Hand-over after the visit to the power supply customer.

They build an enclosed 114 W mains supply and need its transformer: an ETD39 ferrite switch-mode transformer, soldered into the board. It steps rectified mains down and isolates the output. They take 200,000 a year. It is a cheap commodity part, so cost matters a great deal.

**Circuit**
- Flyback, 100 kHz, 250 to 375 V DC in, 19 V at 6 A out. An auxiliary 15 V output at 0.05 A feeds the controller on the mains side.
- Primary inductance 320 µH within 10%, leakage 10 µH at most. The output reflected to the primary should be 140 to 180 V.
- The controller cuts off at 3.5 A peak.
- Loss 4 W at most. Air inside the case reaches 60 °C; no part of the transformer may pass 130 °C.

**Safety**
- Reinforced insulation to IEC 62368-1, mains to output.
- At least 6.3 mm, through air and over surfaces, from bare mains metal to output metal or core.
- 3,000 V test on every piece.

**Fit**
- Core to IEC 63093-6, size ETD39, so they can buy it anywhere.
- 48 x 48 mm on the board, 38 mm high above it, 110 g at most.
- The board is 1.6 mm thick and already laid out: two rows 30.4 mm apart, eight places each at 5 mm pitch, 1.6 mm holes. Only ten places are drilled. With the transformer turned pins up and the mains row away from you, count from the left:
  - Mains row: 1 and 4 primary, 7 and 8 auxiliary.
  - Output row: 5 and 6 one end of the output winding, 7 and 8 the other. 1 and 2 are pads with no connection.
- Pins must come at least 1.5 mm through the board.

**Handling**
- People pick up boards by the transformer. It must take 100 N through the middle of the core, sideways or away from the board.
- It is never repaired, only unsoldered and replaced.

---

Positions are given with the part lying pins up. Heights count from the coil's axis.

**1. What the circuit asks of the core**
- Allowing for losses, about 125 W passes through the core: 1.25 mJ a cycle at 100 kHz. Peak primary current is √(2 × 1.25 mJ / 320 µH) = 2.8 A.
- A ratio of 8 to 1 reflects 8 × (19 + 0.8) = 158 V. At 250 V input the current rises in 3.6 µs and falls in 5.7 µs, which fits the 10 µs cycle. At 7 to 1 the fall takes 6.5 µs and the cycle is full.
- The currents are then about 0.97 A rms in the primary and between 9 and 10 A in the secondary.

**2. Coil lying down, not upright**
- Two ETD39 halves are 2 × 19.8 = 39.6 mm long. Stood upright they break the 38 mm height limit before any base is added.
- Lying down, the part stands 33.9 mm above the board: 19.4 from axis to feet, plus the flange radius of 14.5.

**3. Forty turns to five**
- The core's least section is its outer legs, 118.5 mm² together. At the 3.5 A cut-off the flux density is 320 µH × 3.5 A / (40 × 118.5 mm²) = 0.24 T. With inductance 10% high it is 0.26 T. Power ferrite is safe to about 0.3 T when hot.
- Four secondary turns with 32 primary turns would reach 0.295 T, which leaves nothing for the inductance tolerance.
- Six secondary turns, as two 1.5 mm bundles side by side, need 7 × 2 × 1.5 = 21.0 mm of width. There is 18.4.
- Four auxiliary turns give 4/5 × 19.8 V, about 15 V after the diode.

**4. One gap, inside the coil**
- A 1.0 mm gap in the centre leg gives 247 µH by area alone. The field's spread at the gap brings the estimate to about 320 µH, to be measured.
- A 0.5 mm shim across all legs would do the same, but puts two gaps outside the coil, facing the rest of the supply.
- So one half is flat and the other has a centre leg 1.0 mm short. The outer legs meet face to face and set the gap.

**5. Insulation on the wire, not in the margins**
- Enamelled wire throughout would need a margin strip at both ends of all four layers, eight strips, and sleeves on every mains lead.
- Triple-insulated wire on the primary and auxiliary carries the reinforced insulation itself, on turns and leads alike. It is 0.6 mm copper, 0.8 over all.
- Mains metal is then bare only at the mains pins. One 3 mm margin strip holds the secondary back from them. At the closest pin the distance is 5.4 mm along the coil and 5.3 mm in height: √(5.4² + 5.3²) = 7.6 mm.

**6. Secondary between two halves of the primary**
- With the primary all on one side, the full field lies between the windings. Splitting it 20 + 20 halves that field, and leakage falls to half or less. The estimate is 6 µH.
- The primary is one uncut wire, so no joint is buried in the coil. The price is a slower winding step: the wire for the outer half waits on a shuttle while the secondary is wound.
- The inner half is spread from flange to flange, so that few turns lie beside the gap.
- The secondary is two bundles of 19 x 0.25 mm enamelled strands. A single solid wire of their joint section would be 1.5 mm thick, while current at 100 kHz uses only the outer 0.2 mm or so.
- Both its ends leave at the output row, so its finishes come back over the turns and make a 1.5 mm bulge. This faces the pins, where the core has no leg. Elsewhere the wrapped coil ends at 12.55 mm radius, 2.5 mm inside the core's outer legs.

**7. A bobbin that survives the solder pot**
- The leads are dip soldered with the pins already in place. A thermoplastic could soften and let them lean. Bakelite, a filled phenolic, does not melt.
- It needs walls of about 1.2 mm. The tube is 15.7 over a 13.0 bore, the flanges 1.27 to 1.4 thick, and 25.4 mm is left for winding.
- The flanges' outer faces are 28.2 apart, inside the 28.4 that the core standard guarantees.
- Slots between the pin places keep the leads apart. They are 2.2 mm wide and narrow to 2.04 at the floor, for a 2.0 mm sleeve.
- Four feet hold the highest solder, at 18.3, 1.1 mm off the board.

**8. Ten pins, two of them only for strength**
- 100 N at the axis, 19.4 mm from the board, tips the part with 1,940 N·mm. Pushed across the rows, the four mains pins carry 1,940 / 33.7 / 4 = 14 N each. Lifted straight off, mains pin 1 carries the most, about 15 N.
- Pushed along the rows, the worst pin also sees about 14 N. Without pins on the two unconnected pads it would see 28 N, so both are fitted.
- Sideways, each pin takes 10 N over 5.5 mm from its block to the far face of the board. In a 1.0 mm pin that is 10 × 5.5 / 2 / 0.098 = 280 MPa. Hard phosphor bronze yields at about 500 MPa, so it bears this; at 0.8 mm it would be about 550 MPa.
- The uneven pattern also stops the part entering the board the wrong way round.

**9. Tape and epoxy, varnish instead of potting**
- Spring clips are two more pieces to buy. Three turns of polyester tape pull the halves shut while epoxy cures.
- A potted case would have roughly 35 cm³ to fill, over 50 g of resin. That breaks the 110 g limit, so the part is varnished.

**Making, at 200,000 a year**
- Bobbin: moulded in phenolic. The mould halves part at the coil's axis, with a slide at each end for the bore and pegs. Rails draft 1°, flanges and bore 0.5°.
- Core halves: ferrite powder pressed along the legs, fired, contact faces ground. No undercuts; edges rounded.
- Pins: tinned wire, cut, pointed and knurled.
- Windings: spindle wound, one layer each.
- Tapes: slit polyester, 25 mm wide between and over windings.
- Bought: PTFE sleeving 1.7 x 2.0 and Sn99.3Cu0.7 solder.

**Order of assembly**
1. Press ten pins into the bobbin's sixteen holes; six stay open.
2. Wind and tape the inner primary. Park the rest of its wire in a free slot on the output side.
3. Lay the margin, wind the secondary, sleeve its four leads, tape.
4. Wind and tape the outer primary, then the auxiliary and coil wrap.
5. Wrap the leads round their pins, trim, dip solder.
6. Slide in both core halves with epoxy; measure inductance.
7. Tape the core, varnish, bake, test.

**Check against the brief**
- 48 x 48 mm, 38 high: met, 41.8 x 41.0 and 33.9.
- 110 g: met, 95 g.
- ETD39 core, hole pattern: met, 39.1 mm wide; rows 30.4 mm apart at 5 mm pitch, pins at the ten drilled places only.
- Pins 1.5 mm through: met, 2.5.
- Reflected 140 to 180 V: met, 158 V. Auxiliary 15 V: to be tested under load.
- 320 µH within 10%: to be tested. 0.1 mm of gap moves it about 7%.
- Leakage 10 µH: to be tested; estimate 6.
- 6.3 mm from bare mains metal: met, 7.6 to the secondary, over 8 to the core.
- Reinforced insulation, 3,000 V: to be tested.
- 4 W: to be tested; 3.1 W is the design ceiling.
- 130 °C: to be tested. At about 16 K/W, 3.1 W gives 60 + 50 = 110 °C.
- 100 N: to be tested. The pins bear it by calculation, but their grip in the phenolic and the varnish on the core are unproven. A pull on one end of the core loads the nearest pins harder.
- Unsoldered and replaced: met, ten soldered pins are all that hold it to the board.
- Cheap: not costed. The split winding, sleeving and triple-insulated wire must be priced at 200,000 a year before release.

**Weak spots**
- Only about 0.7 mm of phenolic stands between some pin holes and the next slot, so pressing in pins may crack it. That is short of the 1.2 mm phenolic needs, and stays open. The mains slots must narrow toward their 0.8 mm wire, and the output slots' lean must start nearer the coil. The output side then still has only 0.9 mm, so the stress from the knurl's 0.09 mm interference must be worked out too.
- The secondary fills 18.0 of its 18.4 mm, so its bundles must be ordered at no more than 1.53 mm thick.
- Varnish is the only seal.

design.py (build123d, millimetres) builds the pieces and their assembly, and ends with product, the parts list, where each made piece names the folder of its shop programs. Its other words: joins: how the copies of a body hold; flexible: thin and springy; order: each copy with the way it comes from, and how far; stands: false if it is held, hung or bolted down; mounted: what a wall, door or bench holds; part_of: the larger machine; in_place: wound, tied or threaded where it sits; yearly: how many are made in a year; spec: the ratings, loads, sizes and flows of such a product; tools: tool points with their payload.

FILE: design.py
"""ETD39 transformer for a 100 kHz flyback supply (230 V mains to 19 V 6 A), lying pins up."""
from collections import namedtuple
from math import acos, degrees, radians, tan

from build123d import *


# Core half: ETD39, IEC 63093-6
CORE_W, CORE_L, CORE_T, CORE_R = 39.1, 19.8, 12.5, 0.4
WINDOW_D, WINDOW_W = 30.1, 29.3  # across the outer legs' hollows, and between their edges
LEG_D, WINDOW_L = 12.5, 14.6  # centre leg and depth of the window
AIR_GAP = 1.0  # in the centre leg, for 320 uH

# Bobbin: ETD39, horizontal, 8 + 8 places; heights count from the coil's axis
BORE, FLANGE_D, BOBBIN_L = 13, 29, 28.2  # for the core's least window, 29.3 x 28.4
TUBE_D, WIND_W = 15.7, 25.4
DRAFT, THIN_DRAFT = 1, 0.5  # rails; flanges and bore
RAIL_L, RAIL_Y, RAIL_Z = 41.8, 18.7, 6.9
SEAT_X, SEAT_W, SEAT_L, VARNISH_T = 10, 5, 4, 0.1
SLOT_Z, BLOCK_Z, FOOT_Z = 10.9, 15.5, 19.4
FEET_APART, FOOT_R = 38.1, 0.3
SLOT_W, MOUTH_W, SLOT_KNEE_Y, SLOT_LEAN = 2.2, 2.5, 15.6, 16  # the slots' mouths lean toward the coil
LEDGE_Y, LEDGE_T, LEDGE_R = 20.2, 1.4, 1
STEP_Y, STEP_T = 19, 2.5
PEG_D, PEG_TIP_Y, PEG_Z, PEG_ROOT_R = 2, 20.5, 11.9, 0.3
PIP_D, PIP_X = 1.4, -19.7  # index mark
DIMPLE_D, DIMPLE_Y, DIMPLE_DEPTH, DIMPLES = 1.4, 17.3, 0.2, (1, 3, 6, 8)

# Pins: board grid 5.0 x 30.4; places count from -x
PLACES, PITCH, ROW_Y = 8, 5, 15.2
FAR, NEAR = 1, -1
PINS = [(FAR, n) for n in (1, 4, 7, 8)] + [(NEAR, n) for n in (1, 2, 5, 6, 7, 8)]
PIN_D, PIN_L, PIN_POINT = 1.0, 11, 0.2
PIN_HOLE_D, PIN_DEPTH = 0.99, 3  # pressed in to the hole's floor
KNURL_D, KNURL_TEETH = 1.08, 12  # the crests grip in grooves that they cut themselves

# Conductors. All that is on the mains side is triple-insulated wire (IEC 62368-1 annex J): its three
# clear layers are the reinforced insulation, on turns and leads alike, and the tapes only hold and bed it
COPPER_D, WIRE_D = 0.6, 0.8  # bare, and over the three layers
STRANDS, STRAND_D, BUNDLE_D = 19, 0.25, 1.5  # the secondary's bunched enamelled wire; its strand count
SLEEVE_BORE, SLEEVE_D = 1.7, 2.0  # PTFE keeps each bundle off the next pin's joint

# Windings from the tube outward, one layer each; near and far are the room left at the flanges
MARGIN_W, MARGIN_GAP = 3, 1  # holds the secondary back from the mains pins; the primary's start rises behind it
Winding = namedtuple("Winding", "name turns d near far row pins")
WINDINGS = [
    Winding("Inner primary", 20, WIRE_D, 0, 0, FAR, [1]),  # far to near, spread so that few turns lie by the air gap
    Winding("Secondary", 5, BUNDLE_D, 3, MARGIN_W + MARGIN_GAP, NEAR, [5, 6, 7, 8]),  # 5 to 7 and 6 to 8 in hand, near to far
    Winding("Outer primary", 20, WIRE_D, 3.5, 2.5, FAR, [4]),  # the inner half's wire, uncut, near to far
    Winding("Auxiliary", 4, WIRE_D, 7, 2.5, FAR, [7, 8]),  # spread, far to near
]
INNER, SECONDARY, OUTER, AUXILIARY = WINDINGS
HZ = 100_000
TAPE_W, TAPE_T = 25, 0.15  # three turns of polyester tape
CROSSOVER_ANGLE = -35  # from the top, under a free slot
BULGE_FROM, BULGE_TO = 19, 50  # the secondary's two finishes slant back over its turns
BULGE_PLACES = (7, 8)  # in both rows, the leads to these places leave from the bulge
PLAY = 0.05  # between a conductor and the wall or tape beside it

# Leads
BEND_R, LEAD_Z = 1.6, 12.6  # the centre line's bends, and its height at the slot's mouth
HOOKS = {WIRE_D: [(16.3, 16.5)], BUNDLE_D: [(SLOT_KNEE_Y, 13.5), (16.8, 17.1)]}  # where it turns in its slot and toward its pin: y, z
SLEEVE_SHORT = 2  # the sleeve stops this far from the lead's end, clear of the solder
WRAPS = {WIRE_D: (2.2, 1.2),  # round the pin, across and high: two stripped turns
         BUNDLE_D: (2.7, 2.2)}  # one turn, its strands fanned out 3 deep and 7 high
WRAP_R, SOLDER_SKIN, SOLDER_RISE = 0.4, 0.08, 0.6

SLOPE, THIN_SLOPE = tan(radians(DRAFT)), tan(radians(THIN_DRAFT))
FLANGE_Y = WIND_W / 2
UPRIGHT = (Align.CENTER, Align.CENTER, Align.MIN)
DOWNWARD = Plane.XY.rotated((0, 180, 0))


def place_x(place):
    return (place - (PLACES + 1) / 2) * PITCH


def pin_seat(row, place):
    return Location((place_x(place), row * ROW_Y, BLOCK_Z))


def pin_places():
    return [pin_seat(*seat) * Pos(Z=-PIN_DEPTH) for seat in PINS]


def slot_x(slot, y):
    """Centre line of a wire slot; slot 1.5 lies between places 1 and 2."""
    x = place_x(slot)
    return x - ((x > 0) - (x < 0)) * max(SLOT_KNEE_Y - y, 0) * tan(radians(SLOT_LEAN))


def flange_y(z):
    """The flange's drafted inner face."""
    return FLANGE_Y + abs(z) * THIN_SLOPE


def polar(radius, angle):
    """A point of the coil's section; angles count from the top toward +x."""
    return Vector(0, radius).rotate(Axis.Z, -angle)


def floor(w):
    """Radius under a winding, away from the bulge."""
    level = WINDINGS.index(w)
    return roof(WINDINGS[level - 1]) + TAPE_T if level else TUBE_D / 2


def roof(w):
    return floor(w) + w.d + PLAY


def middle(w):
    return (floor(w) + roof(w)) / 2


def lead_d(w):
    return SLEEVE_D if w is SECONDARY else w.d


def lead_y(w):
    return FLANGE_Y - PLAY - lead_d(w) / 2


def dressed(way, row):
    with BuildLine(mode=Mode.PRIVATE) as path:
        FilletPolyline([(x, row * y, z) for x, y, z in way], radius=BEND_R)
    return Wire(path.edges())


def lead(w, place):
    """A winding's end: to the flange, out along it, up through a slot and over to its pin."""
    slot, (across, high) = max(place - 0.5, 1.5), WRAPS[w.d]
    mouth = Vector(slot_x(slot, lead_y(w)), 0, LEAD_Z)
    root = mouth.normalized() * (middle(w) + BUNDLE_D * (place in BULGE_PLACES))
    end = FLANGE_Y - (w.far if w.row == FAR else w.near)
    way = [(root.X, end, root.Z), (root.X, lead_y(w), root.Z), (mouth.X, lead_y(w), LEAD_Z),
           *[(place_x(slot), y, z) for y, z in HOOKS[w.d]],
           (place_x(place), ROW_Y + (across - w.d) / 2 - PLAY, BLOCK_Z + high / 2)]
    return dressed(way[1:] if w is INNER else way, w.row)


def crossover():
    """The primary's wire rises at the near flange, waits in a free slot while the secondary is wound, and goes on over it."""
    low, high = (polar(middle(w), CROSSOVER_ANGLE) for w in (INNER, OUTER))
    return dressed([(low.X, lead_y(INNER), low.Y), (high.X, lead_y(INNER), high.Y), (high.X, FLANGE_Y - OUTER.near, high.Y)], NEAR)


def ends(w):
    return [lead(w, place) for place in w.pins] + ([crossover()] if w is INNER else [])


def make_bobbin():
    with BuildPart() as bobbin:
        # Flange
        with BuildSketch(Plane.YZ):
            Polygon(*[(flange_y(z), z) for z in (RAIL_Z, 0, -FLANGE_D)],
                    (BOBBIN_L / 2, -FLANGE_D), (BOBBIN_L / 2, RAIL_Z), align=None)
        extrude(amount=FLANGE_D, both=True)
        Cylinder(FLANGE_D / 2, BOBBIN_L, rotation=(90, 0, 0), mode=Mode.INTERSECT)
        # Rail, with a foot at each end that stands on the board
        with BuildSketch(Plane.XY.offset(RAIL_Z)), Locations((0, RAIL_Y)):
            Rectangle(RAIL_L, RAIL_Y - flange_y(RAIL_Z), align=(Align.CENTER, Align.MAX))
        extrude(amount=FOOT_Z - RAIL_Z, taper=DRAFT)
        with BuildSketch(DOWNWARD.offset(-FOOT_Z)):
            Rectangle(FEET_APART, 2 * LEDGE_Y)
        extrude(amount=FOOT_Z - BLOCK_Z, taper=DRAFT, mode=Mode.SUBTRACT)
        fillet(bobbin.edges().group_by(Axis.Z)[-1].filter_by(Axis.Y), FOOT_R)
        # Seats of the core's back
        with Locations((SEAT_X, BOBBIN_L / 2, RAIL_Z), (-SEAT_X, BOBBIN_L / 2, RAIL_Z)):
            Box(SEAT_W, SEAT_L, RAIL_Z - CORE_T / 2 - VARNISH_T, align=(Align.CENTER, Align.MIN, Align.MAX))
        # Wire slots
        with BuildSketch(DOWNWARD.offset(-BLOCK_Z)):
            for place in range(1, PLACES):
                way = [(slot_x(place + 0.5, y), y, w) for y, w in ((FLANGE_Y, MOUTH_W), (SLOT_KNEE_Y, SLOT_W), (LEDGE_Y, SLOT_W))]
                Polygon(*[(x + w / 2, y) for x, y, w in way], *[(x - w / 2, y) for x, y, w in way[::-1]], align=None)
        extrude(amount=BLOCK_Z - SLOT_Z, taper=DRAFT, mode=Mode.SUBTRACT)
        # Stepped ledge over the core's back
        for y, thickness in (LEDGE_Y, LEDGE_T), (STEP_Y, STEP_T):
            with BuildSketch(Plane.XY.offset(RAIL_Z)), Locations((0, y)):
                RectangleRounded(RAIL_L, y - ROW_Y, LEDGE_R, align=(Align.CENTER, Align.MAX))
            extrude(amount=thickness, taper=DRAFT)
        # Domed pegs
        with BuildPart(Plane.XZ.offset(-PEG_TIP_Y)) as pegs:
            with Locations((0, PEG_Z)), GridLocations(PITCH, 0, PLACES, 1):
                Cylinder(PEG_D / 2, PEG_TIP_Y - DIMPLE_Y, align=UPRIGHT)
            fillet(pegs.edges().group_by(Axis.Y)[-1], 0.45 * PEG_D)
        fillet([e for e in bobbin.edges() if e.is_closed and abs(e.center().Y - RAIL_Y) < PEG_ROOT_R], PEG_ROOT_R)
        # Ejector dimples
        with Locations([(place_x(place), DIMPLE_Y, BLOCK_Z) for place in DIMPLES]):
            Hole(DIMPLE_D / 2, DIMPLE_DEPTH)
        mirror(about=Plane.XZ)  # both rails alike: the far one's pegs and ledge
        with Locations((PIP_X, NEAR * (RAIL_Y - PIP_D / 4), PEG_Z)):
            Sphere(PIP_D / 2)
        # Pin holes; those of the unused places stay open
        with Locations((0, 0, BLOCK_Z)), GridLocations(PITCH, 2 * ROW_Y, PLACES, 2):
            Hole(PIN_HOLE_D / 2, PIN_DEPTH)
        # Tube
        Cylinder(TUBE_D / 2, BOBBIN_L, rotation=(90, 0, 0))
        with Locations(Plane.ZX, -Plane.ZX):
            Cone(BORE / 2, BORE / 2 + RAIL_Y * THIN_SLOPE, RAIL_Y, align=UPRIGHT, mode=Mode.SUBTRACT)
    return bobbin.part


def make_flat_core(length=CORE_L):
    with BuildPart() as core:
        with BuildSketch():
            RectangleRounded(CORE_W, CORE_T, CORE_R)
        extrude(amount=CORE_L - WINDOW_L)
        fillet(core.edges().group_by(Axis.Z)[0], CORE_R / 2)
        with BuildSketch(Plane.XY.offset(CORE_L - WINDOW_L)) as legs:
            Rectangle(CORE_W, CORE_T)
            Circle(WINDOW_D / 2, mode=Mode.SUBTRACT)
            Rectangle(WINDOW_W, CORE_T, mode=Mode.SUBTRACT)
            corners = legs.vertices().group_by(Axis.Y)
            fillet(corners[0] + corners[-1], CORE_R)
            Circle(LEG_D / 2)
        extrude(amount=WINDOW_L + length - CORE_L)
    return core.part


def make_gapped_core(length=CORE_L):
    with BuildPart() as core:
        add(make_flat_core(length))
        with Locations((0, 0, length - AIR_GAP)):
            Cylinder(LEG_D, AIR_GAP, align=UPRIGHT, mode=Mode.SUBTRACT)
    return core.part


def make_core_tape():
    with BuildPart() as tape:
        with BuildSketch():
            RectangleRounded(CORE_W + 2 * TAPE_T, 2 * (CORE_L + TAPE_T), CORE_R / 2 + TAPE_T)
            RectangleRounded(CORE_W, 2 * CORE_L, CORE_R / 2, mode=Mode.SUBTRACT)
        extrude(amount=CORE_T / 2, both=True)
    return tape.part


def pin_profile():
    tip = PIN_D / 2 - PIN_POINT
    return [(0, 0), (tip, 0), (PIN_D / 2, PIN_POINT), (PIN_D / 2, PIN_L - PIN_POINT), (tip, PIN_L), (0, PIN_L)]


def make_pin():
    with BuildPart() as pin:
        with BuildSketch(Plane.XZ):
            Polygon(*pin_profile(), align=None)
        revolve(axis=Axis.Z)
        with BuildSketch(Plane.XY.offset(PIN_POINT)), PolarLocations(PIN_D / 2, KNURL_TEETH):
            RegularPolygon((KNURL_D - PIN_D) / 2, 3)
        extrude(amount=PIN_DEPTH - PIN_POINT)
    return pin.part


def section(radius):
    """The coil's outline: round up to the secondary, above it tented over the finishes that come back."""
    side, top = middle(SECONDARY), middle(SECONDARY) + BUNDLE_D
    with BuildSketch(mode=Mode.PRIVATE) as outline:
        if radius < side:
            Circle(radius)
        else:
            flank = degrees(acos(side / top))
            with BuildLine():
                bulge = RadiusArc(polar(top, BULGE_FROM), polar(top, BULGE_TO), top)
                belly = ThreePointArc([polar(side, angle) for angle in (BULGE_TO + flank, 180, BULGE_FROM - flank)])
                Line(bulge @ 1, belly @ 0)
                Line(belly @ 1, bulge @ 0)
            make_face()
            offset(amount=radius - side)
        if radius > middle(AUXILIARY):  # its own finish makes a ridge
            crest = radius + BUNDLE_D + WIRE_D
            left, right = (polar(r, BULGE_FROM + way * degrees(acos(r / crest))) for r, way in ((radius, -1), (radius + BUNDLE_D, 1)))
            Polygon((0, 0), right, polar(crest, BULGE_FROM), left, align=None)
            fillet(outline.vertices().sort_by(Axis.Y)[-1], radius - middle(AUXILIARY))
    return outline.sketch


def layer(inside, outside, near_y, far_y):
    with BuildPart() as ring:
        with BuildSketch(Plane.XZ.offset(-far_y)):
            add(section(outside))
            add(section(inside), mode=Mode.SUBTRACT)
        extrude(amount=near_y + far_y)
    return ring.part


def cord(path, d):
    with BuildPart(mode=Mode.PRIVATE) as rod:
        with BuildSketch(Plane(path @ 0, z_dir=path % 0)):
            Circle(d / 2)
        sweep(path=path)
    return rod.part


def wrap(d):
    across, high = WRAPS[d]
    with BuildPart() as turns:
        Cylinder(across / 2, high, align=UPRIGHT)  # the turns round a pin as one collar
        fillet(turns.edges().filter_by(GeomType.CIRCLE), WRAP_R)
    return turns.part


def make_winding(w):
    """The room that the turns fill, and the same wire's uncut ends, wrapped round their pins."""
    with BuildPart() as winding:
        add(layer(floor(w), roof(w), FLANGE_Y - w.near, FLANGE_Y - w.far))
        for path in ends(w):
            add(cord(path, w.d))
        with Locations([pin_seat(w.row, place) for place in w.pins]):
            add(wrap(w.d))
            Cylinder(PIN_D / 2, PIN_L, align=UPRIGHT, mode=Mode.SUBTRACT)
    return winding.part


def make_sleeve(place):
    """Covers a secondary lead from the flange, through its slot and past the next pin."""
    path = Wire(lead(SECONDARY, place).order_edges()[2:])
    path = path.trim(0, 1 - SLEEVE_SHORT / path.length)
    with BuildPart() as sleeve:
        with BuildSketch(Plane(path @ 0, z_dir=path % 0)):
            Circle(SLEEVE_D / 2)
            Circle(SLEEVE_BORE / 2, mode=Mode.SUBTRACT)
        sweep(path=path)
    return sleeve.part


def make_margin():
    """Tape wound up level with the secondary; no lead crosses it."""
    with BuildPart() as margin:
        with BuildSketch(Plane.XZ):
            Circle(roof(SECONDARY))
            Circle(floor(SECONDARY), mode=Mode.SUBTRACT)
        extrude(amount=MARGIN_W)
    return margin.part


def make_tape(w):
    """Tape over a winding; its edge gives way to the leads from below."""
    with BuildPart() as tape:
        add(layer(roof(w), roof(w) + TAPE_T, TAPE_W / 2, TAPE_W / 2))  # it creases, and sticks down beside the end turns
        for below in WINDINGS[:WINDINGS.index(w) + 1]:
            for path in ends(below):
                add(cord(path, lead_d(below)), mode=Mode.SUBTRACT)
    return tape.part


def make_solder(d):
    across, high = WRAPS[d]
    rim, neck = (across / 2 + SOLDER_SKIN, high - WRAP_R), (PIN_D / 2, high + SOLDER_RISE)
    with BuildPart() as solder:
        with BuildSketch(Plane.XZ):
            with BuildLine():
                Polyline(neck, (neck[0], rim[1]), rim)
                RadiusArc(neck, rim, across / 2 + WRAP_R)
            make_face()
        revolve(axis=Axis.Z)
        add(wrap(d), mode=Mode.SUBTRACT)
    return solder.part


if __name__ == "__main__":
    axis = Location((0, 0, FLANGE_D / 2))
    pin, wire_solder, bundle_solder = make_pin(), make_solder(WIRE_D), make_solder(BUNDLE_D)

    assembly = Compound(children=[
        axis * make_bobbin(),  # Bobbin-1
        *[axis * place * pin for place in pin_places()],  # Pin
        axis * make_winding(INNER),  # Inner primary-1
        axis * make_tape(INNER),  # Inner barrier-1
        axis * Pos(Y=FLANGE_Y - MARGIN_GAP) * make_margin(),  # Secondary margin-1
        axis * make_winding(SECONDARY),  # Secondary-1
        axis * make_sleeve(5),  # Near sleeve 5-1
        axis * make_sleeve(6),  # Near sleeve 6-1
        axis * make_sleeve(7),  # Near sleeve 7-1
        axis * make_sleeve(8),  # Near sleeve 8-1
        axis * make_tape(SECONDARY),  # Middle barrier-1
        axis * make_winding(OUTER),  # Outer primary-1
        axis * make_tape(OUTER),  # Outer barrier-1
        axis * make_winding(AUXILIARY),  # Auxiliary-1
        axis * make_tape(AUXILIARY),  # Coil wrap-1
        *[axis * pin_seat(row, place) * wire_solder for row, place in PINS if row == FAR],  # Far solder
        *[axis * pin_seat(NEAR, place) * bundle_solder for place in SECONDARY.pins],  # Near solder
        axis * Location((0, -CORE_L, 0), (-90, 0, 0)) * make_flat_core(),  # Flat core-1
        axis * Location((0, CORE_L, 0), (90, 0, 0)) * make_gapped_core(),  # Gapped core-1
        axis * make_core_tape(),  # Core tape-1
    ])


def made(names, material, finish):
    return {name: {"folder": name.lower().replace(" ", "_"), "material": material, "finish": finish} for name in names}


def wound(*names):
    return [{"put": [f"{name}-1"], "in_place": "wound"} for name in names]


SLEEVES = [f"Near sleeve {place}" for place in SECONDARY.pins]
TAPES = ["Inner barrier", "Middle barrier", "Outer barrier", "Coil wrap"]
PIN_COPIES = {seat: f"Pin-{n}" for n, seat in enumerate(PINS, 1)}
WIRED = {PIN_COPIES[row, place]: f"{w.name}-1" for row, place in PINS for w in WINDINGS if w.row == row and place in w.pins}
SOLDER = [f"{row} solder-{n}" for row in ("Far", "Near") for n in (1, 2, 3, 4)]
CORES = ["Flat core-1", "Gapped core-1"]

product = {
    "name": "ETD39 ferrite SMPS transformer",
    "yearly": 200_000,
    "pieces": {  # bakelite is a filled phenolic, insulation winding is adhesive polyester tape
        **made(["Bobbin"], "bakelite", "black plastic"),
        **made(["Pin"], "phosphor bronze", "tin"),
        **made(["Flat core", "Gapped core"], "ceramic ferrite MnZn", "#7a8082 ceramic"),
        **made([w.name for w in WINDINGS], "copper winding", "copper"),
        **made(["Secondary margin"], "insulation winding", "white plastic"),
        **made([*TAPES, "Core tape"], "insulation winding", "#e8e272 plastic"),
        **{name: {"bought": f"PTFE sleeving {SLEEVE_BORE} x {SLEEVE_D}", "material": "PTFE", "finish": "clear", "flexible": True}
           for name in SLEEVES},
        **{name: {"bought": "solder Sn99.3Cu0.7", "finish": "tin"} for name in ("Far solder", "Near solder")},
    },
    "joins": [  # glue is epoxy between the cores, the tapes' own adhesive, and elsewhere the final varnish
        # The primary's halves are one length of wire: there is no joint inside the coil
        *[[copy, "Bobbin-1", "press"] for copy in PIN_COPIES.values()],
        *[[f"{w.name}-1", f"{under}-1", "glue"] for w, under in zip(WINDINGS, ["Bobbin", *TAPES])],
        *[[f"{tape}-1", f"{w.name}-1", "glue"] for w, tape in zip(WINDINGS, TAPES)],
        ["Secondary margin-1", "Inner barrier-1", "glue"],
        *[[winding, copy, "solder"] for copy, winding in WIRED.items()],
        *[[solder, copy, "solder"] for copy, solder in zip(WIRED, SOLDER)],
        [*CORES, "glue"],
        *[[core, other, "glue"] for core in CORES for other in ("Bobbin-1", "Core tape-1")],
    ],
    "order": [
        {"put": ["Bobbin-1"]},
        {"put": list(PIN_COPIES.values()), "from": [0, 0, 1], "travel": PIN_L},
        *wound("Inner primary", "Inner barrier", "Secondary margin", "Secondary"),
        {"put": [f"{name}-1" for name in SLEEVES], "in_place": "threaded"},  # slid on before the leads are bent and wrapped
        *wound("Middle barrier", "Outer primary", "Outer barrier", "Auxiliary", "Coil wrap"),
        {"put": SOLDER, "in_place": "poured"},  # bar solder, taken up in a dip pot; it also soaks the wraps
        {"put": ["Flat core-1"], "from": [0, -1, 0], "travel": 25},
        {"put": ["Gapped core-1"], "from": [0, 1, 0], "travel": 25},
        *wound("Core tape"),
    ],
    "stands": False,
    "part_of": "switch-mode power supply",
    "mounted": list(PIN_COPIES.values()),  # soldered into the supply's board, on which the feet also bear
    "spec": {
        "size": [42, 41, 38], "grams": 95,
        "mates": [["Flat core-1", "ETD core 39"], ["Gapped core-1", "ETD core 39"], ["Bobbin-1", "ETD bobbin 39"]],
        "swap": {"pull": [0, 0, -1], "grip": "Core tape-1", "release": "unsolder the pins", "live": False, "tools": True},
        # Volts are the supply's mains; the primary sees 250 to 375 V switched, behind the board's fuse
        "volts": 230, "amps": 1, "hz": HZ, "watts": 114, "watts_lost": 3.1, "bil_kv": 4, "cooling": "AN",
        "loads": [{"on": "Flat core-1", "newtons": 100, "way": way} for way in ([1, 0, 0], [0, 1, 0], [0, 0, -1])],  # a hand's push
    },
}
